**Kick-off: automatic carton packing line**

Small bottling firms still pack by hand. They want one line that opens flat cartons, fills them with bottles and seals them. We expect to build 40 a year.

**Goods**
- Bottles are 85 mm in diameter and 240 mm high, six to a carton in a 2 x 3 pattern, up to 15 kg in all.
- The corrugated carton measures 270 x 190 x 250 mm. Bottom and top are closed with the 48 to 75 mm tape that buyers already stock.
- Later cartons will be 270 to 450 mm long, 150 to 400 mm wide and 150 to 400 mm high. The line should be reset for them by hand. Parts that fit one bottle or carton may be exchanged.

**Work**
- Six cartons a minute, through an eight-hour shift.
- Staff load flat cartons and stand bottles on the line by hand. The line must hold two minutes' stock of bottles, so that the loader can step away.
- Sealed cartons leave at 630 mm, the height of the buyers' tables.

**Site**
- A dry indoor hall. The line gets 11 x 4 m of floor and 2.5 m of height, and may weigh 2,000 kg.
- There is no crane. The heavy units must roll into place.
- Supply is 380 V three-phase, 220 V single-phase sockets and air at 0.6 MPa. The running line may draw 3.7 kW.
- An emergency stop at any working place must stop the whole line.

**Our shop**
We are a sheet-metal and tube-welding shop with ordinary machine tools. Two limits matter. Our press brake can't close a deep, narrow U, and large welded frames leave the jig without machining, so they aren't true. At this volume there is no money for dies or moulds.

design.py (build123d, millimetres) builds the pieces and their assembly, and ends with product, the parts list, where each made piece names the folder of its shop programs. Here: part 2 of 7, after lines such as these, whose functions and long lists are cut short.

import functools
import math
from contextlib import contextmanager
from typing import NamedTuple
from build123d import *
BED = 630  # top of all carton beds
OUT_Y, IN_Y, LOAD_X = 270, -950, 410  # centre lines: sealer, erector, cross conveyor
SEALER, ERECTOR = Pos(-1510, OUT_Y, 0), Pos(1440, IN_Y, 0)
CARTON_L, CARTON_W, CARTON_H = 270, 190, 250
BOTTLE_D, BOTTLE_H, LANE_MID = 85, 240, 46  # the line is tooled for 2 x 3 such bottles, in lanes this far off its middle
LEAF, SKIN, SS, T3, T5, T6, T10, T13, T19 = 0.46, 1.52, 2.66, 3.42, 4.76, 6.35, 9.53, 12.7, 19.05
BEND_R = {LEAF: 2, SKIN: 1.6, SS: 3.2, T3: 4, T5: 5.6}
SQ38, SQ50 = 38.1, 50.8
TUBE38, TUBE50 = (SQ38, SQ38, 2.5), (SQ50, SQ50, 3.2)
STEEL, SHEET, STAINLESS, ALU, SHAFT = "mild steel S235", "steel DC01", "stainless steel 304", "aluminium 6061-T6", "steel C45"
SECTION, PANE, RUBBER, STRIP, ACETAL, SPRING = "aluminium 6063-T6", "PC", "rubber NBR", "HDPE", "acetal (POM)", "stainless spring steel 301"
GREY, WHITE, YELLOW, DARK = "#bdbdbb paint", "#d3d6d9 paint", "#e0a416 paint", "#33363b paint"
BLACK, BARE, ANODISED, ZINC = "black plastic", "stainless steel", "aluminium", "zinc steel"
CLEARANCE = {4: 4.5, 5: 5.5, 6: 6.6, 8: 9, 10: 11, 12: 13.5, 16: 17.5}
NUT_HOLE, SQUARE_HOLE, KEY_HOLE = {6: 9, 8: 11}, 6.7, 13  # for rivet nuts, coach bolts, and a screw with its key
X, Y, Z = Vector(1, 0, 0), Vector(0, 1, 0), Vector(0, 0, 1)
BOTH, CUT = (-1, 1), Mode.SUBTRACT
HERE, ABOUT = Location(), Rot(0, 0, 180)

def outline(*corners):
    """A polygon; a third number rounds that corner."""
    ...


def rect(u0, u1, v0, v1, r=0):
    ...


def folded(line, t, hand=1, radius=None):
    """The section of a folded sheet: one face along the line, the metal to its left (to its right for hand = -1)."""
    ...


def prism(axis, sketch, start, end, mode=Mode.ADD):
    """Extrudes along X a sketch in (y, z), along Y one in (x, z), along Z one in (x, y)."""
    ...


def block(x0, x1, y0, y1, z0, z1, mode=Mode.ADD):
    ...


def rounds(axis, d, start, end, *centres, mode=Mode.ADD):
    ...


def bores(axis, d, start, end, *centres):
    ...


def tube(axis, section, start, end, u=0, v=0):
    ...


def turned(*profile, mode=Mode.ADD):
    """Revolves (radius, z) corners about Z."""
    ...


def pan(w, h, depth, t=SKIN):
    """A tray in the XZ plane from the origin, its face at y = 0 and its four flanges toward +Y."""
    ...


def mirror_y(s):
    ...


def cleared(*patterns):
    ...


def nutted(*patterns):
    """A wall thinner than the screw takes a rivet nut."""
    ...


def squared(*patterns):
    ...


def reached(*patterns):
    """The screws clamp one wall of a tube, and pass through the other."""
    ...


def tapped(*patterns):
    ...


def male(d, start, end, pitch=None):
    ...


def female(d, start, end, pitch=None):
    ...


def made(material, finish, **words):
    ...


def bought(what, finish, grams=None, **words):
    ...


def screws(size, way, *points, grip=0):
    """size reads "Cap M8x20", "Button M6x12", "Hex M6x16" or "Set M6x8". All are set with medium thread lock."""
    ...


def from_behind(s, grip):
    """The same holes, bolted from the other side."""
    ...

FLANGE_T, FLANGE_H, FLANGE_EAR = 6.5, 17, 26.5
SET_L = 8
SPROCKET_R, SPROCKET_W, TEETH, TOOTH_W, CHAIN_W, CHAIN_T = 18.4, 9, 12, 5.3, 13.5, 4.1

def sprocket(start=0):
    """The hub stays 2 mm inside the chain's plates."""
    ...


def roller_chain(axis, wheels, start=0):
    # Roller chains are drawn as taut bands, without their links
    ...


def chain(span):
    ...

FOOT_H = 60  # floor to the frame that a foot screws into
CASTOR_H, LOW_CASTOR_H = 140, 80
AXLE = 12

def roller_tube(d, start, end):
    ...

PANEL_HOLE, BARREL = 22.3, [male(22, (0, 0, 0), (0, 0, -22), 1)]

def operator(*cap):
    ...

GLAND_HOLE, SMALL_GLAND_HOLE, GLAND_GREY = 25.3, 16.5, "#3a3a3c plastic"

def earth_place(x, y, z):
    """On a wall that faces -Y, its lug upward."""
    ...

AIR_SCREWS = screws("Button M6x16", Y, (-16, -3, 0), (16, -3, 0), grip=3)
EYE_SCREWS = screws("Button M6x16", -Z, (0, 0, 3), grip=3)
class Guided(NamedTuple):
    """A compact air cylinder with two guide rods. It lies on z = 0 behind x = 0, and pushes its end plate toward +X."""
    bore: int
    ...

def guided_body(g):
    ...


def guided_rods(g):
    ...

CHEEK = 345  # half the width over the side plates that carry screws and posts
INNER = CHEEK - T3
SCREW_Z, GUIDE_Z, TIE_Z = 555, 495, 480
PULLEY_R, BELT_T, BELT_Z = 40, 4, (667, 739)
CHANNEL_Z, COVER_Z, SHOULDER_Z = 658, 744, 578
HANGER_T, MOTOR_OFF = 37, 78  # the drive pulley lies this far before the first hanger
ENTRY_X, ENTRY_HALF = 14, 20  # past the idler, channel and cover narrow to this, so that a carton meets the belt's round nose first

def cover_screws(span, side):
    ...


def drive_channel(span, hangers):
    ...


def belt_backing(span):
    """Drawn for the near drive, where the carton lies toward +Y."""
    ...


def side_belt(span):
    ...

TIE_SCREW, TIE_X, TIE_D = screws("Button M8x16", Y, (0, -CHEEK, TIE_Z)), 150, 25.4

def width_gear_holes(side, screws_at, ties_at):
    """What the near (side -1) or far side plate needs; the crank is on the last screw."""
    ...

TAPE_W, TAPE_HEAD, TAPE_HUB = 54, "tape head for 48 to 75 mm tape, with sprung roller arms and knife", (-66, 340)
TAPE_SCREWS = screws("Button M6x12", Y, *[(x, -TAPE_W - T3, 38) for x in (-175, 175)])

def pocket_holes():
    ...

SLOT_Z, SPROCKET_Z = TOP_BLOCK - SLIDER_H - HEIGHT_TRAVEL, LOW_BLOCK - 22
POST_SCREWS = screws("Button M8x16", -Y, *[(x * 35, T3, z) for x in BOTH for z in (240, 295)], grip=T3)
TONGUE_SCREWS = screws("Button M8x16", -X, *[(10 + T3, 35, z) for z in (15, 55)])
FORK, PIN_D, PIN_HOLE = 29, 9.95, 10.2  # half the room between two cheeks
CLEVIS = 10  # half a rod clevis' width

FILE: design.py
@made(STEEL, GREY)
def make_arm_hub():
    half = FORK - 0.3
    with BuildPart() as hub:
        turned((6.5, -half), (10.5, -half), (11, 0.5 - half), (11, half - 0.5), (10.5, half), (6.5, half), (6, half - 0.5), (6, 0.5 - half))
    return hub.part


@bought("wrapped bronze bush 10 x 12 x 15", "bronze", 4)
def make_hub_bush():
    with BuildPart() as bush:
        rounds(Z, 12, 0, 15)
        bores(Z, 10, 0, 15)
    return bush.part


def cylinder_barrel(size, length, rod):
    """A pivoted air cylinder along +X from its rear eye, which lies along Y."""
    h = size / 2
    rounds(Y, 20, 0.3 - FORK, FORK - 0.3)
    block(0, 16, -12, 12, -9, 9)
    for x in (14, length - 22):
        prism(X, rect(-h, h, -h, h, 5), x, x + 22)
    prism(X, rect(2 - h, h - 2, 2 - h, h - 2, 10), 36, length - 22)
    bores(X, rod + 0.1, 30, length)
    bores(Y, 10, -FORK, FORK)


def cylinder_rod(length, rod):
    """Its clevis eye at the origin, the rod toward -X."""
    rounds(X, rod, -length, -36)
    prism(Y, outline((-38, -CLEVIS), (11, -CLEVIS, 8), (11, CLEVIS, 8), (-38, CLEVIS)), -CLEVIS, CLEVIS)
    block(-27, 12, -T6 / 2 - 0.3, T6 / 2 + 0.3, -11, 11, CUT)
    bores(Y, 10, -CLEVIS, CLEVIS)


# ---------------------------------------------------------------- sealer, drawn about the middle of its bed
SEALER_END, APRON_Z, APRON_LIP = 885, (460, 620), 26
ROLLER_PITCH, IDLE_D = 78, 38
ROLLERS_X = [ROLLER_PITCH * (k + 0.5) for k in range(-11, 11)]
ROLLER_Z, RAIL_Y = BED - IDLE_D / 2, CHEEK - APRON_LIP - T3
SEALER_SPAN, SEALER_PULLEY = 21 * ROLLER_PITCH, -10 * ROLLER_PITCH
SEALER_SCREWS_X = (SEALER_PULLEY + MOTOR_OFF, 6 * ROLLER_PITCH)
POCKET_X, POCKET_HALF = 2.5 * ROLLER_PITCH, 200
SEALER_POST = Pos(-275, -CHEEK, 245)
HEAD_Z = 795  # the head's working face, set for a carton 165 high
SEALER_SLIDER = SLOT_Z + HEAD_Z - BED - 150
LEG_X, LEG_Y, LEG_HOLES, GUSSET_Z = SEALER_END - T3 - SQ50 / 2, 299, range(250, 571, 40), 600
CORNERS = [(sx, sy) for sx in BOTH for sy in BOTH]


def gusset_screws(sx, sy):
    """The fourth screw of a left gusset is the guide shaft's."""
    inner, y = -SEALER_SCREWS_X[0], sy * (CHEEK + T3)
    return (screws("Button M8x20", Y * -sy, (sx * 850, y, GUSSET_Z), (sx * 850, y, GUIDE_Z), grip=2 * T3),
            screws("Button M8x16", Y * -sy, (sx * inner, y, GUSSET_Z), *[(inner, y, GUIDE_Z)] * (sx > 0), grip=T3))


def leg_screws(sx, sy):
    return screws("Button M8x16", X * -sx, *[(sx * SEALER_END, sy * LEG_Y, z) for z in LEG_HOLES[:2]])


BOX, BOX_W, BOX_H, BOX_D = Pos(-200, -CHEEK, 410), 335, 310, 105  # button box: its back lies on the apron
BOX_GLANDS, BOX_GLAND_Y, BOX_EARTH = (60, 135, 215, 300), -24, earth_place(188, -SKIN, 50)
BOX_SCREWS = screws("Button M6x16", Y, *[(x, -SKIN, z) for x in (25, BOX_W - 25) for z in (90, 190)], grip=SKIN)
LINK_Y, LINK_Z = 246.75, 572
BED_LINK_SCREWS = screws("Button M6x16", -X, *[(SEALER_END + T3, s * LINK_Y, LINK_Z) for s in BOTH], grip=T3)
SEALER_AIR_UNIT = Pos(-368, -INNER, 480) * ABOUT
SEALER_AIR_BOLTS = from_behind(AIR_SCREWS, AIR_SCREWS.grip + T3).at(SEALER_AIR_UNIT)


def apron(side):
    hand = HERE if side < 0 else ABOUT
    prism(X, folded([(side * (CHEEK - APRON_LIP), APRON_Z[1]), (side * CHEEK, APRON_Z[1]), (side * CHEEK, APRON_Z[0])], T3, -side), -SEALER_END, SEALER_END)
    width_gear_holes(side, SEALER_SCREWS_X, (POCKET_X - TIE_X, POCKET_X + TIE_X))
    cleared(POST_SCREWS.at(Pos(SEALER_POST.position.X, 0, 0) * hand * Pos(0, -CHEEK, SEALER_POST.position.Z)))
    for sx in BOTH:
        through, into = gusset_screws(sx, side)
        cleared(through)
        nutted(into)


@made(STEEL, GREY)
def make_near_apron():
    with BuildPart() as plate:
        apron(-1)
        nutted(BOX_SCREWS.at(BOX))
        squared(SEALER_AIR_BOLTS)
    return plate.part


@made(STEEL, GREY)
def make_far_apron():
    with BuildPart() as plate:
        apron(1)
    return plate.part


def axle_slots(xs, y0, y1):
    for x in xs:
        prism(Y, rect(x - AXLE / 2 - 0.15, x + AXLE / 2 + 0.15, ROLLER_Z - AXLE / 2, BED + 20, AXLE / 2), y0, y1, CUT)


@made(STEEL, GREY)
def make_roller_rail():
    with BuildPart() as rail:
        block(-834, 834, -RAIL_Y - T3, -RAIL_Y, 592, APRON_Z[1])
        axle_slots(ROLLERS_X, -CHEEK, 0)
    return rail.part


@made(STEEL, GREY)
def make_bed_end():
    with BuildPart() as end:
        prism(Z, folded([(836, -INNER), (SEALER_END, -INNER), (SEALER_END, INNER), (836, INNER)], T3), APRON_Z[0], 612)
        prism(Y, folded([(SEALER_END, 612), (SEALER_END, APRON_Z[1]), (850, APRON_Z[1])], T3), -310, 310)
        nutted(gusset_screws(1, -1)[0], gusset_screws(1, 1)[0], BED_LINK_SCREWS)
    return end.part


def gusset(sx):
    """Near side; the table rises on its sliding legs from 630 to 910."""
    y, edge = -CHEEK - T3, SEALER_END - BEND_R[T3] - T3
    prism(Y, outline((sx * edge, APRON_Z[1]), (sx * 685, APRON_Z[1]), (sx * 685, 312), (sx * 785, 210), (sx * edge, 210)), y, -CHEEK)
    prism(Z, folded([(sx * 800, y), (sx * SEALER_END, y), (sx * SEALER_END, -270)], T3, sx), 210, APRON_Z[0] - 3)
    cleared(gusset_screws(sx, -1)[0], leg_screws(sx, -1))
    bores(Y, CLEARANCE[8], y, -CHEEK, *[(-sx * SEALER_SCREWS_X[0], z) for z in (GUSSET_Z, GUIDE_Z)])
    bores(Y, 15.5, y, -CHEEK, *[(-sx * SEALER_SCREWS_X[0], SCREW_Z + s * FLANGE_EAR) for s in BOTH])


@made(STEEL, GREY)
def make_left_gusset():
    with BuildPart() as plate:
        gusset(-1)
    return plate.part


@made(STEEL, GREY)
def make_right_gusset():
    with BuildPart() as plate:
        gusset(1)
    return plate.part


@made(STEEL, GREY)
def make_sliding_leg():
    with BuildPart() as leg:
        tube(Z, TUBE50, CASTOR_H + T10, 585)
        bores(X, CLEARANCE[8], 15, SQ50, *[(0, z) for z in LEG_HOLES])
    return leg.part


@made(STEEL, GREY)
def make_leg_nut_bar():
    wall = SQ50 / 2 - TUBE50[2]
    with BuildPart() as bar:
        block(wall - T10, wall, -T10, T10, LEG_HOLES[0] - 12, 585)
        bores(X, 8, 0, wall, *[(0, z) for z in LEG_HOLES])
    return bar.part


@made(STEEL, GREY)
def make_pocket_rail():
    with BuildPart() as rail:
        block(-POCKET_HALF, POCKET_HALF, -TAPE_W - T3, -TAPE_W, APRON_Z[0], APRON_Z[1])
        pocket_holes()
        axle_slots([ROLLER_PITCH * k for k in range(-2, 3)], -CHEEK, 0)
    return rail.part


IDLE_ROLLER = "gravity roller 38 mm with sealed bearings"


@bought(IDLE_ROLLER + ", 625 long", "chrome", 720)
def make_bed_roller():
    with BuildPart() as roller:
        roller_tube(IDLE_D, 3 - RAIL_Y, RAIL_Y - 3)
    return roller.part


def idle_axle(start, end):
    """Its collars lie between the rails at start and end."""
    # Where the rails have closed holes the spindle is sprung, so that the roller comes out; it is drawn solid
    turned((0, start - T3), (6, start - T3), (6, start + 0.3), (9, start + 0.3), (9, start + 2.8), (6, start + 2.8),
           (6, end - 2.8), (9, end - 2.8), (9, end - 0.3), (6, end - 0.3), (6, end + T3), (0, end + T3))


@bought(IDLE_ROLLER + ", 625 long", ZINC, 380)
def make_bed_roller_axle():
    with BuildPart() as axle:
        idle_axle(-RAIL_Y, RAIL_Y)
    return axle.part


@bought(IDLE_ROLLER + ", 250 long", "chrome", 330)
def make_short_roller():
    with BuildPart() as roller:
        roller_tube(IDLE_D, TAPE_W + T3 + 3, RAIL_Y - 3)
    return roller.part


@bought(IDLE_ROLLER + ", 250 long", ZINC, 160)
def make_short_roller_axle():
    with BuildPart() as axle:
        idle_axle(TAPE_W + T3, RAIL_Y)
    return axle.part


@bought("roller chain 06B", "blackened steel", 760)
def make_sealer_width_chain():
    with BuildPart() as loop:
        chain(SEALER_SCREWS_X[1] - SEALER_SCREWS_X[0])
    return loop.part


@made(STEEL, GREY)
def make_sealer_drive_channel():
    with BuildPart() as channel:
        drive_channel(SEALER_SPAN, [x - SEALER_PULLEY for x in SEALER_SCREWS_X])
    return channel.part


@made(STEEL, GREY)
def make_sealer_belt_backing():
    with BuildPart() as backing:
        belt_backing(SEALER_SPAN)
    return backing.part


@bought("endless rough-top belt 72 mm wide", "#22262b rubber", 1100)
def make_sealer_belt():
    with BuildPart() as belt:
        side_belt(SEALER_SPAN)
    return belt.part


def belt_cover(span, over, skirt):
    top, edge, side = COVER_Z + SS, BEND_R[SS] + SS, -49
    prism(X, folded([(PULLEY_R, top), (side, top), (side, skirt)], SS), edge - over, span + over - edge)
    prism(Y, folded([(span + over, skirt), (span + over, top), (-over, top), (-over, skirt)], SS), edge + side, PULLEY_R)
    for x, s in zip((0, span), BOTH):
        prism(Z, outline((x + s * ENTRY_X, PULLEY_R), (x + s * (over - edge - 2), ENTRY_HALF), (x + s * over, ENTRY_HALF), (x + s * over, PULLEY_R)), skirt, top, CUT)
    cleared(cover_screws(span, -1))


@made(SHEET, YELLOW)
def make_sealer_belt_cover():
    with BuildPart() as cover:
        belt_cover(SEALER_SPAN, 60, 642)
    return cover.part


# The head: a bridge between the posts, the tape head's tray behind it, the beam ahead
BRIDGE_X, BRIDGE_Z = SEALER_POST.position.X + 10, (975, 1135)
BEAM_X, BEAM_Y, BEAM_FOOT = BRIDGE_X + T3, FORK + T3, 1031
BEAM_TOP = [(BEAM_X, BRIDGE_Z[1]), (-170, BRIDGE_Z[1] + 6), (411, 1283)]
KICKER, KICKER_ARM, KICKER_EYE = (425, 1240), 50, (105, 1135)  # pivot, its crank's legs, the cylinder's pivot
KICKER_PIN = (KICKER[0] - KICKER_ARM, KICKER[1] - KICKER_ARM)
KICKER_REACH = math.dist(KICKER_EYE, KICKER_PIN)
UPPER_HEAD = Pos(-611, 0, HEAD_Z)
NOSE_SCREWS = screws("Button M6x16", Y, *[(472, -BEAM_Y - SKIN, z) for z in (1205, 1250)], grip=SKIN)
SHOE_SCREWS = screws("Button M6x16", Y, *[(x, -BEAM_Y, BEAM_FOOT + 12) for x in (235, 325)], grip=T3)
ROD_BLOCKS = [Pos(-295, s * TAPE_W, 850) * hand for s, hand in zip(BOTH, (ABOUT, HERE))]
ROD_BLOCK_SCREWS = screws("Cap M6x16", -Y, *[(x * 17, T3, 19) for x in BOTH])
SQUEEZE_BAR, SQUEEZE_X, SQUEEZE_Z, SQUEEZE_Y, TRAY_TOP = 19.05, -350, HEAD_Z + 2, 230, 850
KICKER_EYE_PLACE = Pos(600, BEAM_Y + SKIN, 1225) * Rot(-90, 0, 90)  # it looks down, ahead of the kicker
KICKER_VALVE = Pos(BEAM_X, 110, 1090) * Rot(0, 0, 90)


def tongue_screws(post, slider):
    near = TONGUE_SCREWS.at(post * Pos(0, 0, slider))
    return near, mirror_y(near)


@made(STEEL, GREY)
def make_bridge():
    with BuildPart() as bridge:
        prism(Y, folded([(-325, BRIDGE_Z[0]), (BEAM_X, BRIDGE_Z[0]), (BEAM_X, BRIDGE_Z[1]), (-325, BRIDGE_Z[1])], T3), 12 - CHEEK, CHEEK - 12)
        cleared(*tongue_screws(SEALER_POST, SEALER_SLIDER))
        nutted(AIR_SCREWS.at(KICKER_VALVE))
    return bridge.part


@made(STEEL, GREY)
def make_beam_cheek():
    with BuildPart() as cheek:
        prism(Y, outline((BEAM_X, BEAM_FOOT), (358, BEAM_FOOT), (358, 1150, 5), (488, 1190), (488, 1270), (*BEAM_TOP[2], 60), BEAM_TOP[1], BEAM_TOP[0]), -BEAM_Y, -FORK)
        prism(Y, outline((185, 1075, 6), (319, 1075, 6), (319, 1214, 6), (185, 1177, 6)), -BEAM_Y, 0, CUT)
        bores(Y, PIN_HOLE, -BEAM_Y, 0, KICKER, KICKER_EYE)
        cleared(SHOE_SCREWS)
        nutted(NOSE_SCREWS)
    return cheek.part


BEAM_SLOPE = math.degrees(math.atan2(BEAM_TOP[2][1] - BEAM_TOP[1][1], BEAM_TOP[2][0] - BEAM_TOP[1][0]))


@made(STEEL, GREY)
def make_beam_top():
    with BuildPart() as top:
        block(0, 570, -FORK, FORK, -T3, 0)
        bores(Z, 44, -T3, 0, (130, 0))
    return top.part


NOSE_X, NOSE_Y, NOSE_Z = (459, 915), BEAM_Y + SKIN, (1098, 1270)


def nose_tapers():
    prism(Y, outline((450, 1188), (905, NOSE_Z[0]), (905, 1090), (450, 1090)), -50, 50, CUT)
    prism(Y, outline((NOSE_X[0], NOSE_Z[1]), (905, 1260), (920, 1260), (920, 1280), (NOSE_X[0], 1280)), -50, 50, CUT)


@made(SHEET, YELLOW)
def make_nose():
    """Guards the kicker, which swings up through it."""
    # The far cheek is welded on, since the brake can't close so deep a U
    with BuildPart() as nose:
        prism(Z, folded([(NOSE_X[0], -NOSE_Y), (NOSE_X[1], -NOSE_Y), (NOSE_X[1], NOSE_Y)], SKIN), *NOSE_Z)
        nose_tapers()
        cleared(NOSE_SCREWS)
    return nose.part


@made(SHEET, YELLOW)
def make_nose_cheek():
    with BuildPart() as cheek:
        block(NOSE_X[0], NOSE_X[1] - SKIN, BEAM_Y, NOSE_Y, *NOSE_Z)
        nose_tapers()
        cleared(mirror_y(NOSE_SCREWS))
        nutted(EYE_SCREWS.at(KICKER_EYE_PLACE))
    return cheek.part


@made(STEEL, GREY)
def make_kicker():
    """Drawn about its pivot."""
    with BuildPart() as arm:
        prism(Y, outline((-24, 22, 20), (22, 22, 20), (40, -55, 10), (150, -80, 25), (173, -434), (88, -434), (100, -400), (88, -212, 8), (25, -212, 8),
                         (-22, -72, 8), (-64, -66, 10), (-64, -38, 10), (-26, -22, 8)), -T6 / 2, T6 / 2)
        bores(Y, 22.2, -T6, T6)
        bores(Y, PIN_HOLE, -T6, T6, (-KICKER_ARM, -KICKER_ARM))
    return arm.part


@made(STEEL, GREY)
def make_kicker_foot():
    with BuildPart() as foot:
        prism(Z, rect(35, 173, -30, 30, 10), -434 - T3, -434)
    return foot.part


KICKER_CYLINDER = "air cylinder 40 x 100 with rear eye, rod clevis, cushions and reed switches, 0.6 MPa"


@bought(KICKER_CYLINDER, ANODISED, 900)
def make_kicker_cylinder():
    # The cylinder lies inside the beam
    with BuildPart() as barrel:
        cylinder_barrel(52, 215, 16)
    return barrel.part


@bought(KICKER_CYLINDER, "chrome", 400)
def make_kicker_rod():
    with BuildPart() as rod:
        cylinder_rod(KICKER_REACH - 32, 16)
    return rod.part


@made(STEEL, GREY)
def make_tray_side():
    with BuildPart() as side:
        prism(Y, outline((-825, HEAD_Z), (BEAM_X - 60, HEAD_Z), (BEAM_X, HEAD_Z + 25), (BEAM_X - 8, BRIDGE_Z[0]), (-325, BRIDGE_Z[0]), (-330, TRAY_TOP, 4), (-825, TRAY_TOP)),
              -TAPE_W - T3, -TAPE_W)
        cleared(TAPE_SCREWS.at(UPPER_HEAD), ROD_BLOCK_SCREWS.at(ROD_BLOCKS[0]))
    return side.part


@made(STEEL, GREY)
def make_tray_end():
    with BuildPart() as end:
        block(-825 - T3, -825, -70, 70, HEAD_Z, TRAY_TOP)
    return end.part


@made(STEEL, GREY)
def make_squeeze_bar():
    with BuildPart() as bar:
        block(SQUEEZE_X - SQUEEZE_BAR / 2, SQUEEZE_X + SQUEEZE_BAR / 2, -300, 300, TRAY_TOP, TRAY_TOP + SQUEEZE_BAR)
    return bar.part


SQUEEZE_ROLLERS = (-486, -400, -314)
SQUEEZE_SET_SCREW = screws("Set M6x8", -Z, (SQUEEZE_X, 0, TRAY_TOP + SQUEEZE_BAR + SET_L))


@made(STEEL, YELLOW)
def make_squeeze_arm():
    half = SQUEEZE_BAR / 2 + 0.25
    with BuildPart() as arm:
        prism(Y, outline((SQUEEZE_X - 22, SQUEEZE_Z + T10), (SQUEEZE_X + 22, SQUEEZE_Z + T10), (SQUEEZE_X + 22, 880, 5), (SQUEEZE_X - 22, 880, 5)), -T13 / 2, T13 / 2)
        block(SQUEEZE_X - half, SQUEEZE_X + half, -10, 10, TRAY_TOP, TRAY_TOP + 2 * half, CUT)
        bores(Z, 6, 868, 881, (SQUEEZE_X, 0))
    return arm.part


@made(STEEL, YELLOW)
def make_squeeze_plate():
    with BuildPart() as plate:
        prism(Z, rect(-508, -292, -24, 24, 20), SQUEEZE_Z, SQUEEZE_Z + T10)
        bores(Z, 8, SQUEEZE_Z, SQUEEZE_Z + T10, *[(x, 0) for x in SQUEEZE_ROLLERS])
    return plate.part


@made(ACETAL, BLACK)
def make_squeeze_roller():
    with BuildPart() as roller:
        turned((5.1, -24.8), (29, -24.8), (30, -23.8), (30, -1.2), (29, -0.2), (5.1, -0.2))
    return roller.part


@bought("shoulder screw ISO 7379 10 x 25, M8", "blackened steel", 28, threads=[male(8, (0, 0, 0), (0, 0, 11))])
def make_shoulder_screw():
    with BuildPart() as screw:
        turned((0, -32), (8, -32), (8, -25), (4.98, -25), (4.98, 0), (4, 0), (4, 11), (0, 11))
        with BuildSketch(Plane.XY.offset(-32)):
            RegularPolygon(2.5, 6, major_radius=False)
        extrude(amount=4, mode=CUT)
    return screw.part


ROD_D, ROD_OFF, ROD_BEND, ROD_R = 12.7, 25, 115, 30
ROD_SET_SCREW = screws("Set M6x8", -X, (ROD_D / 2 + SET_L, -ROD_OFF, 29))


@made(ALU, ANODISED)
def make_rod_block():
    with BuildPart() as seat:
        prism(Z, rect(-25, 25, -38, 0, 2), 0, 38)
        bores(Z, 12.8, 0, 38, (0, -ROD_OFF))
        bores(X, 6, 0, 26, ROD_SET_SCREW.points[0][1:])
        tapped(ROD_BLOCK_SCREWS)
    return seat.part


def bent_rod(d, first, angle, radius, second):
    """Runs down Z from the origin, then bends toward +X."""
    with BuildLine(Plane.XZ) as path:
        a = math.radians(angle)
        Line((0, 0), (0, -first))
        CenterArc((radius, -first), radius, 180, angle)
        PolarLine((radius * (1 - math.cos(a)), -first - radius * math.sin(a)), second, angle - 90)
    with BuildSketch() as section:
        Circle(d / 2)
    sweep(section.sketch, path.wire())


FOLDING_ROD = (ROD_D, 52, ROD_BEND, ROD_R, 360)


@made(STAINLESS, BARE)
def make_folding_rod():
    with BuildPart() as rod:
        bent_rod(*FOLDING_ROD)
    return rod.part


SHOE_Z, SHOE_BEND, SHOE_R, FIN_TOP = HEAD_Z + 2, 345, 150, 936


@made(STAINLESS, BARE)
def make_flap_shoe():
    curl = SHOE_R + SS
    with BuildPart() as shoe:
        prism(Y, folded([(-250, SHOE_Z), (SHOE_BEND + curl * math.tan(math.radians(35)), SHOE_Z),
                         (SHOE_BEND + curl * math.tan(math.radians(35)) + 140 * math.cos(math.radians(70)), SHOE_Z + 140 * math.sin(math.radians(70)))], SS, radius=SHOE_R), -35, 35)
    return shoe.part


@made(STAINLESS, BARE)
def make_shoe_fin():
    with BuildPart() as fin:
        prism(Y, outline((-90, SHOE_Z + SS), (SHOE_BEND, SHOE_Z + SS), (420, 826), (470, 885), (482, FIN_TOP), (88, FIN_TOP), (-90, SHOE_Z + 10)), -SS / 2, SS / 2)
    return fin.part


@made(STAINLESS, BARE)
def make_shoe_hanger():
    with BuildPart() as hanger:
        prism(X, folded([(-FORK, BEAM_FOOT + 26), (-FORK, 975), (-SS * 1.5, 925), (-SS * 1.5, 902)], SS), 214, 346)
        nutted(SHOE_SCREWS)
    return hanger.part


BOX_CONTROLS = [("Isolator", 55), ("Green button", 150), ("Red button", 215), ("Stop button", 285)]


def cabinet_shell(w, h, depth):
    """A pan whose back lies at y = 0 and which opens toward -Y."""
    edge = BEND_R[SKIN] + SKIN
    prism(Z, folded([(w, -depth), (w, 0), (0, 0), (0, -depth)], SKIN), edge, h - edge)
    prism(X, folded([(-depth, 0), (0, 0), (0, h), (-depth, h)], SKIN), edge, w - edge)


@made(SHEET, GREY)
def make_button_box():
    with BuildPart() as box:
        cabinet_shell(BOX_W, BOX_H, BOX_D)
        bores(Z, PANEL_HOLE, BOX_H - 2, BOX_H, *[(x, -60) for _, x in BOX_CONTROLS])
        bores(Z, GLAND_HOLE, 0, 2, *[(x, BOX_GLAND_Y) for x in BOX_GLANDS])
        bores(Y, 18, -2, 0, (POCKET_X - TIE_X - BOX.position.X, TIE_Z - BOX.position.Z))
        cleared(BOX_SCREWS)
    return box.part


DOOR_D, BOX_LOCK = 15, 25


@made(SHEET, GREY)
def make_button_box_door():
    with BuildPart() as door:
        pan(BOX_W, BOX_H, DOOR_D)
        bores(Y, PANEL_HOLE, 0, 2, (BOX_LOCK, BOX_H / 2))
    return door.part


DOOR_LOCK = "quarter-turn door lock 22 mm"


@bought(DOOR_LOCK, BLACK, 30, threads=BARREL)
def make_door_lock():
    with BuildPart() as lock:
        operator((14, 0), (14, 5), (0, 5))
        bores(Z, 10.1, -22, 5)
    return lock.part


@bought(DOOR_LOCK, BLACK, 20)
def make_lock_wing():
    with BuildPart() as wing:
        prism(Z, rect(-5.5, 5.5, -14, 14, 3), 5.1, 20)
        rounds(Z, 10, -22.2, 5.1)
        block(-3, 3, -3, 3, -25.2, -22.2)
    return wing.part


@bought(DOOR_LOCK, ZINC, 8)
def make_lock_cam():
    with BuildPart() as cam:
        prism(Z, rect(-21, 8, -7, 7, 4), -25.2, -22.2)
        block(-3, 3, -3, 3, -25.2, -22.2, CUT)
    return cam.part


def keeper(lock_x, back=3.5):
    """Just inside a cabinet's mouth, where the lock's cam turns behind it."""
    prism(Y, outline((SKIN, -40), (lock_x - 13, -6, 2), (lock_x - 13, 6, 2), (SKIN, 6)), back, back + T3)


@made(STEEL, GREY)
def make_button_box_keeper():
    with BuildPart() as tab:
        keeper(BOX_LOCK)
    return tab.part


@bought(DOOR_LOCK, ZINC, 15, threads=[female(22, (0, 0, -SKIN), (0, 0, -8), 1)])
def make_lock_nut():
    with BuildPart() as nut:
        rounds(Z, 30, -8, -SKIN)
        bores(Z, 22, -8, 0)
    return nut.part


# ---------------------------------------------------------------- roller conveyors
# Each is drawn along X from its start, about its centre line, with its chain on the +Y side.
SIDE_TUBE, SIDE_Z, LIVE_D, LIVE_PITCH = (31.75, 114.3, 2.5), 510, 60, 72  # two rollers under the narrowest carton
SIDE_TOP, LIVE_Z = SIDE_Z + SIDE_TUBE[1], BED - LIVE_D / 2
WIDE, NARROW = 220, 175  # half the room between the sides
STAND_TOP, STAND_X, STAND_SILL, MOTOR_BAR_Z, BRACE_Z = 545, 62, FOOT_H + T10, 364, 170
MOTOR_DECK = MOTOR_BAR_Z + SQ38 / 2 + T10
MOTOR_H = 70  # a geared motor's shaft over its feet
SNUB_X, SNUB_Z, SNUB_RISE = 50, 500, 24  # the idler wraps the chain 130 to 150 degrees round the motor's sprocket, and rises to tension it
CASE_HALF, TROUGH_L = 107, 370
TROUGH_SCREWS = screws("Button M6x16", Z, *[(s * 75, 16, SIDE_Z - SKIN) for s in BOTH], grip=SKIN)


class Conveyor(NamedTuple):
    name: str
    place: Location
    length: float
    half: float
    stand: float  # where the stand with the motor is
    legs: tuple

    @property
    def rollers(self):
        count = int((self.length - 40) // LIVE_PITCH) + 1
        return [(self.length - (count - 1) * LIVE_PITCH) / 2 + k * LIVE_PITCH for k in range(count)]

    @property
    def outer(self):
        return self.half + SIDE_TUBE[0]

    @property
    def inward(self):
        """From the motor toward the far end."""
        return 1 if self.stand < self.length / 2 else -1

    @property
    def troughs(self):
        return [Pos(self.stand + self.inward * (CASE_HALF + 3 + TROUGH_L * (k + 0.5)), self.half, 0) for k in range(3 if self.half == WIDE else 1)]

    def side_screws(self, s):
        return stand_screws(s, s * self.outer, self.stand - 20, self.stand + 20, *self.legs)


def stand_screws(s, y, *xs):
    """They clamp a stand's wall to the conveyor's side at y."""
    return screws("Button M6x16", Y * -s, *[(x, y + s * TUBE38[2], STAND_TOP - SQ38 / 2) for x in xs], grip=TUBE38[2])


FEED = Conveyor("feed", Pos(150, IN_Y, 0), 1287, WIDE, 70, (1220,))
CROSS = Conveyor("cross", Pos(LOAD_X, -656, 0) * Rot(0, 0, 90), 1300, WIDE, 1223.5, (70,))
OUT_START = LOAD_X - CROSS.outer
OUT = Conveyor("outfeed", Pos(OUT_START, OUT_Y, 0) * ABOUT, OUT_START - SEALER.position.X - SEALER_END, NARROW, 650, ())

# A link angle stands in a corner: its long leg along +X, its short leg along +Y
LINK_SCREWS = screws("Button M6x16", -Y, (65, T3, 0), grip=T3), screws("Button M6x16", -X, (T3, 40, 0), grip=T3)
FLIPPED = Rot(180, 0, 0)
LINKS = {
    "outfeed to sealer": [Pos(SEALER.position.X + SEALER_END, OUT_Y + s * OUT.outer, LINK_Z) * hand for s, hand in ((1, HERE), (-1, FLIPPED))],
    "outfeed to cross": [Pos(OUT_START, OUT_Y + OUT.outer, LINK_Z) * ABOUT * FLIPPED],
    "feed to cross": [Pos(LOAD_X + CROSS.outer, IN_Y + FEED.outer, LINK_Z) * Rot(0, 0, 90) * FLIPPED],
    "feed to erector": [Pos(ERECTOR.position.X - SS, IN_Y + FEED.outer, LINK_Z + 22) * ABOUT * FLIPPED],
}
GUIDE_Z_UP, GUIDE_IN = 65, 24  # a guide rod lies this far over and inside its bracket's screw
GUIDE_BRACKET_SCREW, GUIDE_SET_SCREW = screws("Cap M6x20", -Z, (0, 0, 8), grip=8), screws("Set M6x8", -Z, (0, GUIDE_IN, GUIDE_Z_UP + ROD_D / 2 + SET_L))
GUIDES = {"feed": {1: (600, 1000)}, "cross": {-1: (360, 770), 1: (360, 770)}, "outfeed": {}}
CROSSWISE = Rot(0, 0, 90)  # a bracket that is turned so holds its rod by an arm, which sets the width
CARTON_STOP = CROSS.place * Pos(OUT_Y + CARTON_W / 2 - CROSS.place.position.Y, 0, SIDE_TOP)
STOP_FEET = [Pos(0, s * (WIDE + SIDE_TUBE[0] / 2), 0) for s in BOTH]
CARTON_STOP_SCREWS = screws("Cap M6x20", -Z, (32, 0, T10), (86, 0, T10), grip=T10)
# The eyes see a carton at the transfer's stop, at the packer's stop, and on a full outfeed
TRANSFER_EYE = Pos(LOAD_X - CARTON_L / 2 + 15, IN_Y - WIDE - 16, SIDE_TOP) * Rot(0, 0, -90)
EYE_SHELF = Pos(0, -80, 38)
LOAD_EYE_SCREW = screws("Cap M6x20", -Z, (0, 0, 3), grip=3 + T10)
LOAD_EYE, OUTFEED_EYE = EYE_SHELF * Pos(CARTON_STOP_SCREWS.points[0]) * Rot(0, 0, -90), Pos(-150, OUT_Y + NARROW + 16, SIDE_TOP)
OUT_BEARER_X = 30
OUT_BEARER_SCREWS = screws("Button M6x16", Z, *[(OUT_BEARER_X, OUT_Y + s * (NARROW + 16), SIDE_Z - TUBE50[2]) for s in BOTH], grip=TUBE50[2])


def guide_brackets(c, s):
    return [Pos(x, s * (c.half + SIDE_TUBE[0] / 2), SIDE_TOP) * (CROSSWISE if c is CROSS else ABOUT) for x in GUIDES[c.name].get(s, ())]


def conveyor_side(c, s):
    """Axle holes in the inner wall only, and a rivet nut for each screw of the line that ends in it."""
    y = s * (c.half + SIDE_TUBE[0] / 2)
    tube(X, SIDE_TUBE, 0, c.length, y, SIDE_Z + SIDE_TUBE[1] / 2)
    bores(Y, AXLE + 0.2, s * (c.half - 1), s * (c.half + 5), *[(x, LIVE_Z) for x in c.rollers])
    of_line = [*[p.at(place) for places in LINKS.values() for place in places for p in LINK_SCREWS], OUT_BEARER_SCREWS,
               *[CARTON_STOP_SCREWS.at(CARTON_STOP * p) for p in STOP_FEET], EYE_SCREWS.at(TRANSFER_EYE), EYE_SCREWS.at(OUTFEED_EYE)]
    for pattern in [c.side_screws(s), *[TROUGH_SCREWS.at(p) for p in c.troughs], *[GUIDE_BRACKET_SCREW.at(p) for p in guide_brackets(c, s)], *[p.at(c.place.inverse()) for p in of_line]]:
        tips = [(p, Vector(p) + pattern.way * pattern.length) for p in pattern.points]
        if mine := [p for p, tip in tips if 0 < tip.X < c.length and abs(tip.Y - y) < SIDE_TUBE[0] / 2]:
            nutted(pattern._replace(points=mine))


@made(STAINLESS, BARE)
def make_feed_plain_side():
    with BuildPart() as side:
        conveyor_side(FEED, -1)
    return side.part


@made(STAINLESS, BARE)
def make_feed_chain_side():
    with BuildPart() as side:
        conveyor_side(FEED, 1)
    return side.part


@made(STAINLESS, BARE)
def make_cross_plain_side():
    with BuildPart() as side:
        conveyor_side(CROSS, -1)
    return side.part


@made(STAINLESS, BARE)
def make_cross_chain_side():
    with BuildPart() as side:
        conveyor_side(CROSS, 1)
    return side.part


@made(STAINLESS, BARE)
def make_outfeed_plain_side():
    with BuildPart() as side:
        conveyor_side(OUT, -1)
    return side.part


@made(STAINLESS, BARE)
def make_outfeed_chain_side():
    with BuildPart() as side:
        conveyor_side(OUT, 1)
    return side.part


LIVE_ROLLER = "driven roller 60 mm with 06B sprocket and sealed bearings"
CHAIN_IN, CHAIN_ROOM = 17.5, 26  # from a side: to the far face of the sprockets, and to the guards' inner wall


def live_roller(half):
    """The tube ends 21 from the guard's leg, which lets the chain's connecting link pass."""
    roller_tube(LIVE_D, 3 - half, half - CHAIN_IN - 6)
    rounds(Z, 24, half - CHAIN_IN - 6, half - 3)
    sprocket(half - CHAIN_IN)
    bores(Z, AXLE + 0.1, -half, half)


@bought(LIVE_ROLLER + ", 440 long", ZINC, 1050)
def make_wide_roller():
    with BuildPart() as roller:
        live_roller(WIDE)
    return roller.part


@bought(LIVE_ROLLER + ", 440 long", ZINC, 390)
def make_wide_roller_axle():
    with BuildPart() as axle:
        idle_axle(-WIDE, WIDE)
    return axle.part


@bought(LIVE_ROLLER + ", 350 long", ZINC, 860)
def make_narrow_roller():
    with BuildPart() as roller:
        live_roller(NARROW)
    return roller.part


@bought(LIVE_ROLLER + ", 350 long", ZINC, 320)
def make_narrow_roller_axle():
    with BuildPart() as axle:
        idle_axle(-NARROW, NARROW)
    return axle.part


def conveyor_chain(c):
    wheels = [(c.rollers[0], LIVE_Z, SPROCKET_R), (c.stand, MOTOR_DECK + MOTOR_H, SPROCKET_R), (c.stand + c.inward * SNUB_X, SNUB_Z, -SPROCKET_R - CHAIN_T),
              (c.rollers[-1], LIVE_Z, SPROCKET_R)]
    roller_chain(Y, sorted(wheels), c.half - CHAIN_IN)


@bought("roller chain 06B", "blackened steel", 820)
def make_feed_chain():
    # The rollers are chained to a gearmotor under the bed
    with BuildPart() as loop:
        conveyor_chain(FEED)
    return loop.part


@bought("roller chain 06B", "blackened steel", 520)
def make_outfeed_chain():
    with BuildPart() as loop:
        conveyor_chain(OUT)
    return loop.part


def chain_guard(length):
    """Holds the chain down on the sprockets and keeps fingers out, 4.5 under the cartons"""
    top = LIVE_Z + SPROCKET_R + CHAIN_T + 0.3 + SS
    prism(X, folded([(0, top - 14), (0, top), (-CHAIN_IN - 1.5, top)], SS), -length / 2, length / 2)


@made(STAINLESS, BARE)
def make_wide_chain_guard():
    with BuildPart() as guard:
        chain_guard(FEED.length - 10)
    return guard.part


@made(STAINLESS, BARE)
def make_narrow_chain_guard():
    with BuildPart() as guard:
        chain_guard(round(OUT.length) - 10)
    return guard.part


GUARD_WALL_TOP = BED - LIVE_D - 4


@made(STAINLESS, BARE)
def make_chain_trough():
    """Closes the chain's room from below and from inside"""
    with BuildPart() as trough:
        prism(X, folded([(27, SIDE_Z), (-CHAIN_ROOM, SIDE_Z), (-CHAIN_ROOM, GUARD_WALL_TOP)], SKIN), 0.5 - TROUGH_L / 2, TROUGH_L / 2 - 0.5)
        cleared(TROUGH_SCREWS)
    return trough.part


# The drive's case, drawn like the geared motor from the sprocket's inner face
CASE_Y, CASE_Z = CHAIN_IN - CHAIN_ROOM, 420
CASE_SCREWS = screws("Button M6x16", -Y, *[(s * (CASE_HALF - 10), CASE_Y + SKIN, CASE_Z + 22) for s in BOTH], grip=SKIN)
SNUB_SCREW, SNUB = screws("Hex M6x16", Y, (0, CASE_Y - T5, SNUB_Z)), "idler sprocket 06B, 12 teeth, on a sealed bearing and a stud"


@made(STEEL, WHITE)
def make_tension_plate():
    with BuildPart() as plate:
        prism(Y, rect(-CASE_HALF, CASE_HALF, MOTOR_BAR_Z + SQ38 / 2, GUARD_WALL_TOP, 5), CASE_Y - T5, CASE_Y)
        bores(Y, 20, CASE_Y - T5, CASE_Y, (0, MOTOR_DECK + MOTOR_H))
        for s in BOTH:
            prism(Y, rect(s * SNUB_X - 3.2, s * SNUB_X + 3.2, SNUB_Z - 6, SNUB_Z + SNUB_RISE + 3.2, 3.1), CASE_Y - T5, CASE_Y, CUT)
        nutted(CASE_SCREWS)
    return plate.part


@made(SHEET, WHITE)
def make_sprocket_case():
    half, face = CASE_HALF - 24, CHAIN_IN + SKIN
    with BuildPart() as case:
        prism(Z, folded([(-CASE_HALF, CASE_Y), (-half, CASE_Y), (-half, CHAIN_IN), (half, CHAIN_IN), (half, CASE_Y), (CASE_HALF, CASE_Y)], SKIN),
              CASE_Z + BEND_R[SKIN] + SKIN, SIDE_Z - 1)
        prism(X, folded([(face, SIDE_Z - 1), (face, CASE_Z), (CASE_Y + 0.5, CASE_Z)], SKIN, -1), BEND_R[SKIN] - half, half - BEND_R[SKIN])
        cleared(CASE_SCREWS)
    return case.part

@bought(SNUB, "blackened steel", 45)
def make_chain_idler():
    with BuildPart() as wheel:
        sprocket()
        bores(Z, 15.1, 0, SPROCKET_W)
    return wheel.part


@bought(SNUB, ZINC, 30, threads=[female(6, (0, 0, CASE_Y), (0, 0, 6))])
def make_chain_idler_stud():
    with BuildPart() as stud:
        turned((3, CASE_Y), (11, CASE_Y), (11, -0.1), (7.5, -0.1), (7.5, SPROCKET_W + 0.1), (10, SPROCKET_W + 0.1), (10, 12), (0, 12), (0, 6), (3, 6))
    return stud.part


# The geared motor stands on z = 0; its sprocket lies from y = 0 to 9, the motor toward -Y
GEARED_MOTOR = "AC geared motor 380 V 200 W, 15:1, 95 rpm, foot mounted, with fan"
MOTOR_FOOT_SCREWS = screws("Cap M8x20", -Z, *[(x * 64, y, 12) for x in BOTH for y in (-105, -55)])


@bought(GEARED_MOTOR, DARK, 6500)
def make_geared_motor():
    with BuildPart() as motor:
        block(-74, 74, -120, -40, 0, 12)
        block(-40, 40, -120, -40, 0, 40)
        prism(Y, rect(-54, 54, MOTOR_H - 54, MOTOR_H + 54, 30), -140, -32)
        rounds(Y, 112, -270, -140, (0, MOTOR_H))
        rounds(Y, 122, -330, -270, (0, MOTOR_H))  # fan cowl
        block(-82, -45, -240, -165, MOTOR_H - 30, MOTOR_H + 30)  # terminal box
        bores(Y, 15.1, -70, -32, (0, MOTOR_H))
        cleared(MOTOR_FOOT_SCREWS)
    return motor.part


@bought(GEARED_MOTOR, "steel", 110)
def make_geared_motor_shaft():
    with BuildPart() as shaft:
        rounds(Y, 15, -69.9, 10, (0, MOTOR_H))
        block(4.5, 8, -20, 10, MOTOR_H - 2.5, MOTOR_H + 2.5, CUT)
    return shaft.part


def mitres(z, up, upright=True):
    """Cuts a portal's two corners at that level, which leave the upright or the bar; up points into the portal."""
    for s in BOTH:
        outer, inner = (s * (STAND_X + SQ38 / 2), z), (s * (STAND_X - SQ38 / 2), z + up * SQ38)
        prism(Y, outline(outer, inner, (inner[0], z) if upright else (outer[0], inner[1])), -SQ38, SQ38, CUT)


@made(STEEL, WHITE)
def make_stand_upright():
    with BuildPart() as upright:
        tube(Z, TUBE38, STAND_SILL, STAND_TOP, -STAND_X)
        mitres(STAND_SILL, 1)
        mitres(STAND_TOP, -1)
    return upright.part


@made(STEEL, WHITE)
def make_stand_head():
    with BuildPart() as bar:
        tube(X, TUBE38, -STAND_X - SQ38 / 2, STAND_X + SQ38 / 2, 0, STAND_TOP - SQ38 / 2)
        mitres(STAND_TOP, -1, upright=False)
        reached(stand_screws(-1, SQ38 / 2, -20, 20))
    return bar.part


@made(STEEL, WHITE)
def make_stand_sill():
    with BuildPart() as bar:
        tube(X, TUBE38, -STAND_X - SQ38 / 2, STAND_X + SQ38 / 2, 0, STAND_SILL + SQ38 / 2)
        mitres(STAND_SILL, 1, upright=False)
        bores(Z, 18, 0, 200)
    return bar.part


@made(STEEL, WHITE)
def make_wide_cross_bar():
    with BuildPart() as bar:
        tube(Y, TUBE38, -FEED.outer, FEED.outer)
        bores(Z, NUT_HOLE[6], -SQ38, -10, *[(0, s * RUNOUT_SCREWS.points[0][1]) for s in BOTH])  # they drain, or, turned up, take the run-out table
    return bar.part


@made(STEEL, WHITE)
def make_narrow_cross_bar():
    with BuildPart() as bar:
        tube(Y, TUBE38, -OUT.outer, OUT.outer)
    return bar.part


@made(STEEL, WHITE)
def make_motor_deck():
    """Drawn under its motor."""
    with BuildPart() as deck:
        prism(Z, rect(-78, 78, -135, -25, 5), -T10, 0)
        bores(Z, 8, -T10, 0, *[p[:2] for p in MOTOR_FOOT_SCREWS.points])
    return deck.part


@made(STEEL, WHITE)
def make_leg_upright():
    with BuildPart() as upright:
        tube(Z, TUBE38, STAND_SILL, STAND_TOP)
        reached(stand_screws(-1, SQ38 / 2, 0))
    return upright.part


@made(STEEL, GREY)
def make_link_angle():
    with BuildPart() as angle:
        prism(Z, folded([(0, 55), (0, 0), (80, 0)], T3), -15, 15)
        cleared(*LINK_SCREWS)
    return angle.part


@bought("guide rail bracket for 12.7 mm rod", BLACK, 60, threads=[female(6, (0, GUIDE_IN, 84), (0, GUIDE_IN, 71))])
def make_guide_bracket():
    with BuildPart() as bracket:
        prism(X, outline((-13, 0), (15, 0), (15, 40), (37, 50), (37, 84, 4), (11, 84, 4), (8.5, 8), (-13, 8)), -13, 13)
        bores(X, ROD_D + 0.1, -13, 13, (GUIDE_IN, GUIDE_Z_UP))
        bores(Z, 6, GUIDE_Z_UP, 84, (0, GUIDE_IN))
        cleared(GUIDE_BRACKET_SCREW)
    return bracket.part


@made(STAINLESS, BARE)
def make_guide_arm():
    with BuildPart() as arm:
        rounds(Y, ROD_D, 0, 135)
    return arm.part


GUIDE_ROD, CROSS_GAP = (ROD_D, 520, 15, ROD_R, 70), CARTON_L + 4


@made(STAINLESS, BARE)
def make_guide_rod():
    """Flared at its entry; a pair leads the carton to within 2 mm of the packer's head."""
    with BuildPart() as rod:
        bent_rod(*GUIDE_ROD)
    return rod.part


@made(STAINLESS, BARE)
def make_transfer_plate():
    with BuildPart() as plate:
        prism(Z, rect(60, 480, WIDE + 6, WIDE + 68, 4), SIDE_TOP, SIDE_TOP + SS)
    return plate.part


# The load station, drawn across the cross conveyor with the carton toward -X. The running rollers hold the carton square on the stop;
# a funnel then comes down into it, whose spring fingers keep the flaps out and lead the bottles in
FUNNEL = Guided(25, 125, 93, 42, 16, 10, (-140, -25))
FUNNEL_POST_TOP = 350
FUNNEL_CYLINDER = Location(Plane((T10, 0, FUNNEL_POST_TOP), x_dir=Z, z_dir=X))
FUNNEL_RAISED, FUNNEL_Z = FUNNEL_CYLINDER * Pos(FUNNEL.stroke, 0, 0), FUNNEL_POST_TOP + FUNNEL.face + FUNNEL.stroke
FUNNEL_SCREWS, FINGER_SCREW = FUNNEL.plate_screws("Cap M5x14", T5).at(FUNNEL_RAISED), screws("Cap M4x6", -Z, (-12, 0, LEAF))
FINGER_L, FINGER_IN = 128, 19  # the tips enter 16 inside the flaps
FINGERS = [Pos(-CARTON_W / 2, 0, FUNNEL_Z + T5) * Rot(0, 0, angle + half_turn) * Pos(-across / 2, s * pitch, 0)
           for angle, across, pitch in ((0, CARTON_W, BOTTLE_D), (90, CARTON_L, LANE_MID)) for half_turn in (0, 180) for s in BOTH]


@made(STAINLESS, BARE)
def make_carton_stop():
    with BuildPart() as plate:
        half = [(WIDE + 3, 12, 3), (WIDE + 3, 0), (CROSS.outer, 0), (CROSS.outer, 45, 6), (170, 120, 6), (FUNNEL.w / 2, 120, 20), (FUNNEL.w / 2, FUNNEL_POST_TOP, 6)]
        prism(X, outline(*half, *[(-y, *more) for y, *more in half[::-1]]), 0, T10)
        bores(X, 24, 0, T10, tuple((LOAD_EYE * Pos(22, 0, 28)).position)[1:])
        bores(X, 5, 0, T10, *[p[1:] for p in FUNNEL.fixing.at(FUNNEL_CYLINDER).points])
    return plate.part


@made(STAINLESS, BARE)
def make_stop_foot():
    with BuildPart() as foot:
        prism(Z, outline((T10, -15), (100, -15, 3), (100, 15, 3), (T10, 15)), 0, T10)
        cleared(CARTON_STOP_SCREWS)
    return foot.part


@bought(FUNNEL.name, ANODISED, 1300)
def make_funnel_cylinder():
    with BuildPart() as body:
        guided_body(FUNNEL)
    return body.part


@bought(FUNNEL.name, "chrome", 900, threads=FUNNEL.threads)
def make_funnel_rods():
    with BuildPart() as rods:
        guided_rods(FUNNEL)
    return rods.part


@made(STAINLESS, BARE)
def make_funnel_frame():
    front, side, rim = -CARTON_W - 26, CARTON_L / 2 + 26, 26
    with BuildPart() as frame:
        prism(Z, outline((front, -side, 12), (rim, -side, 12), (52, -46, 12), (52, 46, 12), (rim, side, 12), (front, side, 12)), FUNNEL_Z, FUNNEL_Z + T5)
        prism(Z, rect(-CARTON_W, 0, -CARTON_L / 2, CARTON_L / 2, 8), FUNNEL_Z, FUNNEL_Z + T5, CUT)
        bores(Z, 4, FUNNEL_Z, FUNNEL_Z + T5, *[FINGER_SCREW.at(p).points[0][:2] for p in FINGERS])
        cleared(FUNNEL_SCREWS)
    return frame.part


@made(SPRING, BARE)
def make_funnel_finger():
    with BuildPart() as finger:
        prism(Y, folded([(-22, 0), (2, 0), (FINGER_IN, -FINGER_L)], LEAF), -20, 20)
        cleared(FINGER_SCREW)
    return finger.part


# Rodless cylinder: along X on z = 0, its carriage at the start of its stroke
RODLESS = "rodless air cylinder 32 x 550 with guide, adjustable shock absorbers and reed switches, 0.6 MPa"
RODLESS_W, RODLESS_H, RODLESS_AT, RODLESS_L, STROKE = 52, 68, 125, 800, 500  # STROKE: as the shock absorbers are set


def rodless_screws(size):
    return screws(size, -Z, *[(x, y, 4) for x in (-9, RODLESS_L + 9) for y in (-16, 16)])


def carriage_screws(size, grip):
    return screws(size, -Z, *[(RODLESS_AT + x, y, RODLESS_H + grip) for x in (-35, 35) for y in (-12, 12)])


@bought(RODLESS, ANODISED, 3100)
def make_rodless_cylinder():
    half = RODLESS_W / 2
    with BuildPart() as barrel:
        block(-18, RODLESS_L + 18, -half, half, 0, 4)
        prism(X, rect(-half, half, 0, RODLESS_W, 3), 0, RODLESS_L)
        for x in (0, RODLESS_L - 35):
            block(x, x + 35, -half - 1, half + 1, 0, RODLESS_W + 4)
        for s in BOTH:
            block(35, RODLESS_L - 35, s * (half - 3), s * half, 40, 45, CUT)
        for x, y, _ in rodless_screws("Button M6x12").points:  # its feet are slotted along the barrel
            prism(Z, rect(x - 4.5, x + 4.5, y - 3.3, y + 3.3, 3.2), 0, 4, CUT)
    return barrel.part


@bought(RODLESS, DARK, 600, threads=carriage_screws("Button M6x16", T6).threads(T6))
def make_rodless_carriage():
    half = RODLESS_W / 2 + 0.1
    with BuildPart() as carriage:
        block(RODLESS_AT - 70, RODLESS_AT + 70, -35, 35, 40.1, RODLESS_H)
        block(0, RODLESS_L, -half, half, 44.9, RODLESS_W + 0.1, CUT)
        block(0, RODLESS_L, 3 - half, half - 3, 40, 45, CUT)
        bores(Z, 6, RODLESS_H - 14, RODLESS_H, *[p[:2] for p in carriage_screws("Button M6x16", T6).points])
    return carriage.part


# The transfer pushes a carton off the feed conveyor onto the cross conveyor; drawn in the feed conveyor's place
TRANSFER_X = FEED.stand - STAND_X - SQ38 / 2
TRANSFER = Location(Plane((TRANSFER_X + T6, -300, 675), x_dir=Y, z_dir=X))
TRANSFER_BEAM_SCREWS = screws("Button M6x12", X, *[(TRANSFER_X - T5, s * (FEED.outer + SQ38 / 2), z) for s in BOTH for z in (642, 708)])
PADDLE_SCREWS, RODLESS_SCREWS = carriage_screws("Button M6x12", SS).at(TRANSFER), rodless_screws("Button M6x12")


@made(STEEL, "#8e8c90 paint")
def make_transfer_upright():
    # The transfer stands behind the erector's outlet
    with BuildPart() as upright:
        prism(X, rect(-17, 17, 400, 720, 3), TRANSFER_X - T5, TRANSFER_X)
        bores(X, CLEARANCE[6], TRANSFER_X - T5, TRANSFER_X, (0, 642), (0, 708))
    return upright.part


@made(ALU, ANODISED)
def make_transfer_beam():
    with BuildPart() as beam:
        prism(X, outline((-322, 632), (292, 632), (310, 646), (522, 646), (522, 704), (310, 704), (292, 718), (-322, 718)), TRANSFER_X, TRANSFER_X + T6)
        prism(X, rect(-240, 240, 704, 726, 6), TRANSFER_X, TRANSFER_X + T6, CUT)
        tapped(TRANSFER_BEAM_SCREWS, RODLESS_SCREWS.at(TRANSFER))
    return beam.part


PADDLE_X, PADDLE_Y, PADDLE_Z = TRANSFER_X + T6 + RODLESS_H, -233, (640, 795)


@made(STAINLESS, BARE)
def make_transfer_paddle():
    with BuildPart() as paddle:
        prism(Z, folded([(PADDLE_X, -110), (PADDLE_X, PADDLE_Y), (480, PADDLE_Y), (480, -205)], SS), *PADDLE_Z)
        bores(Y, 20, PADDLE_Y, PADDLE_Y + SS, (TRANSFER_EYE.position.X - FEED.place.position.X, SIDE_TOP + 32))
        cleared(PADDLE_SCREWS)
    return paddle.part


@made(STAINLESS, BARE)
def make_transfer_rib():
    """Runs round the paddle's back, so that it bears the stalled cylinder"""
    with BuildPart() as rib:
        prism(Z, outline((PADDLE_X, -110), (PADDLE_X - 40, -110, 8), (PADDLE_X - 40, PADDLE_Y - 48, 20), (470, PADDLE_Y - 12, 6), (470, PADDLE_Y),
                         (PADDLE_X, PADDLE_Y, BEND_R[SS] + SS)), 712, 712 + T3)
    return rib.part


@made(STAINLESS, BARE)
def make_transfer_stop():
    """The carton runs against it, and so stands in line with the packer's head."""
    x = LOAD_X - CARTON_L / 2 - FEED.place.position.X
    with BuildPart() as angle:
        prism(Y, folded([(x, PADDLE_Z[0] + 58), (x, PADDLE_Z[1] - 10), (x - 50, PADDLE_Z[1] - 10)], SS), PADDLE_Y + SS, 10)
    return angle.part


@bought("corrugated carton 270 x 190 x 250, top flaps open", "#a5744c card", 330, prop=True, material="card")
def make_carton():
    l, w = CARTON_L / 2, CARTON_W / 2
    with BuildPart() as carton:
        block(-l, l, -w, w, 0, CARTON_H + w)
        block(3 - l, l - 3, 3 - w, w - 3, 6, CARTON_H + w, CUT)
        for sx, sy in CORNERS:
            block(sx * (l - 5), sx * l, sy * (w - 5), sy * w, CARTON_H, CARTON_H + w, CUT)
    return carton.part


# Run-out table, drawn along X from the sealer's end
RUNOUT = SEALER * Pos(-SEALER_END, 0, 0) * ABOUT
RUNOUT_L, RUNOUT_HALF, RUNOUT_LEGS = 720, LINK_Y + 40, (190, 640)
RUNOUT_ROLLERS = [60 + 100 * k for k in range(7)]
RUNOUT_LINKS = [Pos(0, -s * RUNOUT_HALF, LINK_Z) * hand for s, hand in ((1, HERE), (-1, FLIPPED))]
RUNOUT_SCREWS = screws("Button M6x16", -Z, *[(x, -238, STAND_TOP + T3) for x in RUNOUT_LEGS], grip=T3)
RUNOUT_BOLT = from_behind(LINK_SCREWS[0], 2 * T3)


RUNOUT_ABOUT = Pos(RUNOUT_L, 0, 0) * ABOUT


@made(STEEL, GREY)
def make_runout_side():
    """Holed for both hands."""
    y = -RUNOUT_HALF - T3
    with BuildPart() as side:
        prism(X, folded([(y, 622), (y, STAND_TOP), (-226, STAND_TOP)], T3), 0, RUNOUT_L)
        bores(Y, AXLE + 0.3, -400, 400, *[(x, ROLLER_Z - 0.15) for x in RUNOUT_ROLLERS])
        cleared(RUNOUT_SCREWS, mirror_y(RUNOUT_SCREWS).at(RUNOUT_ABOUT))
        squared(RUNOUT_BOLT.at(RUNOUT_LINKS[0]), RUNOUT_BOLT.at(RUNOUT_ABOUT * RUNOUT_LINKS[1]))
    return side.part


@bought(IDLE_ROLLER + ", 570 long", ZINC, 660)
def make_runout_roller():
    with BuildPart() as roller:
        roller_tube(IDLE_D, 3 - RUNOUT_HALF, RUNOUT_HALF - 3)
    return roller.part


@bought(IDLE_ROLLER + ", 570 long", "blackened steel", 350)
def make_runout_roller_axle():
    with BuildPart() as axle:
        idle_axle(-RUNOUT_HALF, RUNOUT_HALF)
    return axle.part


# ---------------------------------------------------------------- product infeed, drawn about the line's rear centre line
INFEED = Pos(0, OUT_Y, 0)
INFEED_X, INFEED_L, INFEED_HALF, INFEED_Z = 745, 2970, 165, (955, 1065)  # two lengths, end to end
DRUM_R, DRUM_Z, DRUMS = 65, 1030, (810, 6620)
PICK_X = 835  # the bottles gather at this stop
INFEED_JOINT, INFEED_WEB, INFEED_BOLT = INFEED_X + INFEED_L, INFEED_HALF + SS, INFEED_HALF + 18
STRIP_TOP, INFEED_BEARER_X, INFEED_LEGS = 1110, 1410, (1940, INFEED_JOINT, 6460)
HOOD_X, HOOD_HALF, HOOD_TOP = (4590, 5700), 350, 1590
STRIP_BOLTS, STRIP_GAP = range(285, INFEED_L, 300), 2  # close screws keep a warm strip straight, and its ends have room to grow
STRIP_BRACKETS = (125, 825, 2145, 2845)
LANE_POSTS, LANE_Z = (1960, 3200, 4440), 1335
PRODUCT_STOP_SCREWS = screws("Cap M6x16", -Z, *[(800, s * INFEED_BOLT, STRIP_TOP + SS) for s in BOTH])


def infeed_screws(s, *xs):
    return screws("Hex M6x16", -Z, *[(x, s * INFEED_BOLT, INFEED_Z[0] + SS) for x in xs], grip=SS)


def strip_screws(start, s):
    return screws("Hex M6x16", Z, *[(start + x, s * INFEED_BOLT, INFEED_Z[1] - SS) for x in STRIP_BOLTS])


def drum_bearing(x, s):
    return Location(Plane((x, s * INFEED_WEB, DRUM_Z), x_dir=X + Z, z_dir=Y * s))


TAKE_UP, JACK_Y = (-8, 22), INFEED_WEB + 11  # the tail drum's bearings slide in slots; two screws jack them outward
JACK_X, JACK_SCREWS = DRUMS[1] - 47, screws("Hex M8x60", X, *[(DRUMS[1] - 19 - 60, s * JACK_Y, DRUM_Z) for s in BOTH])
INFEED_FIXINGS, NIP_GUARD_X = (INFEED_BEARER_X, INFEED_LEGS[0], INFEED_JOINT - 13, INFEED_JOINT + 13, *HOOD_X, INFEED_LEGS[2]), (6510, 6670)
DRUM_AXLE, DRUM_FLATS = 30, 25
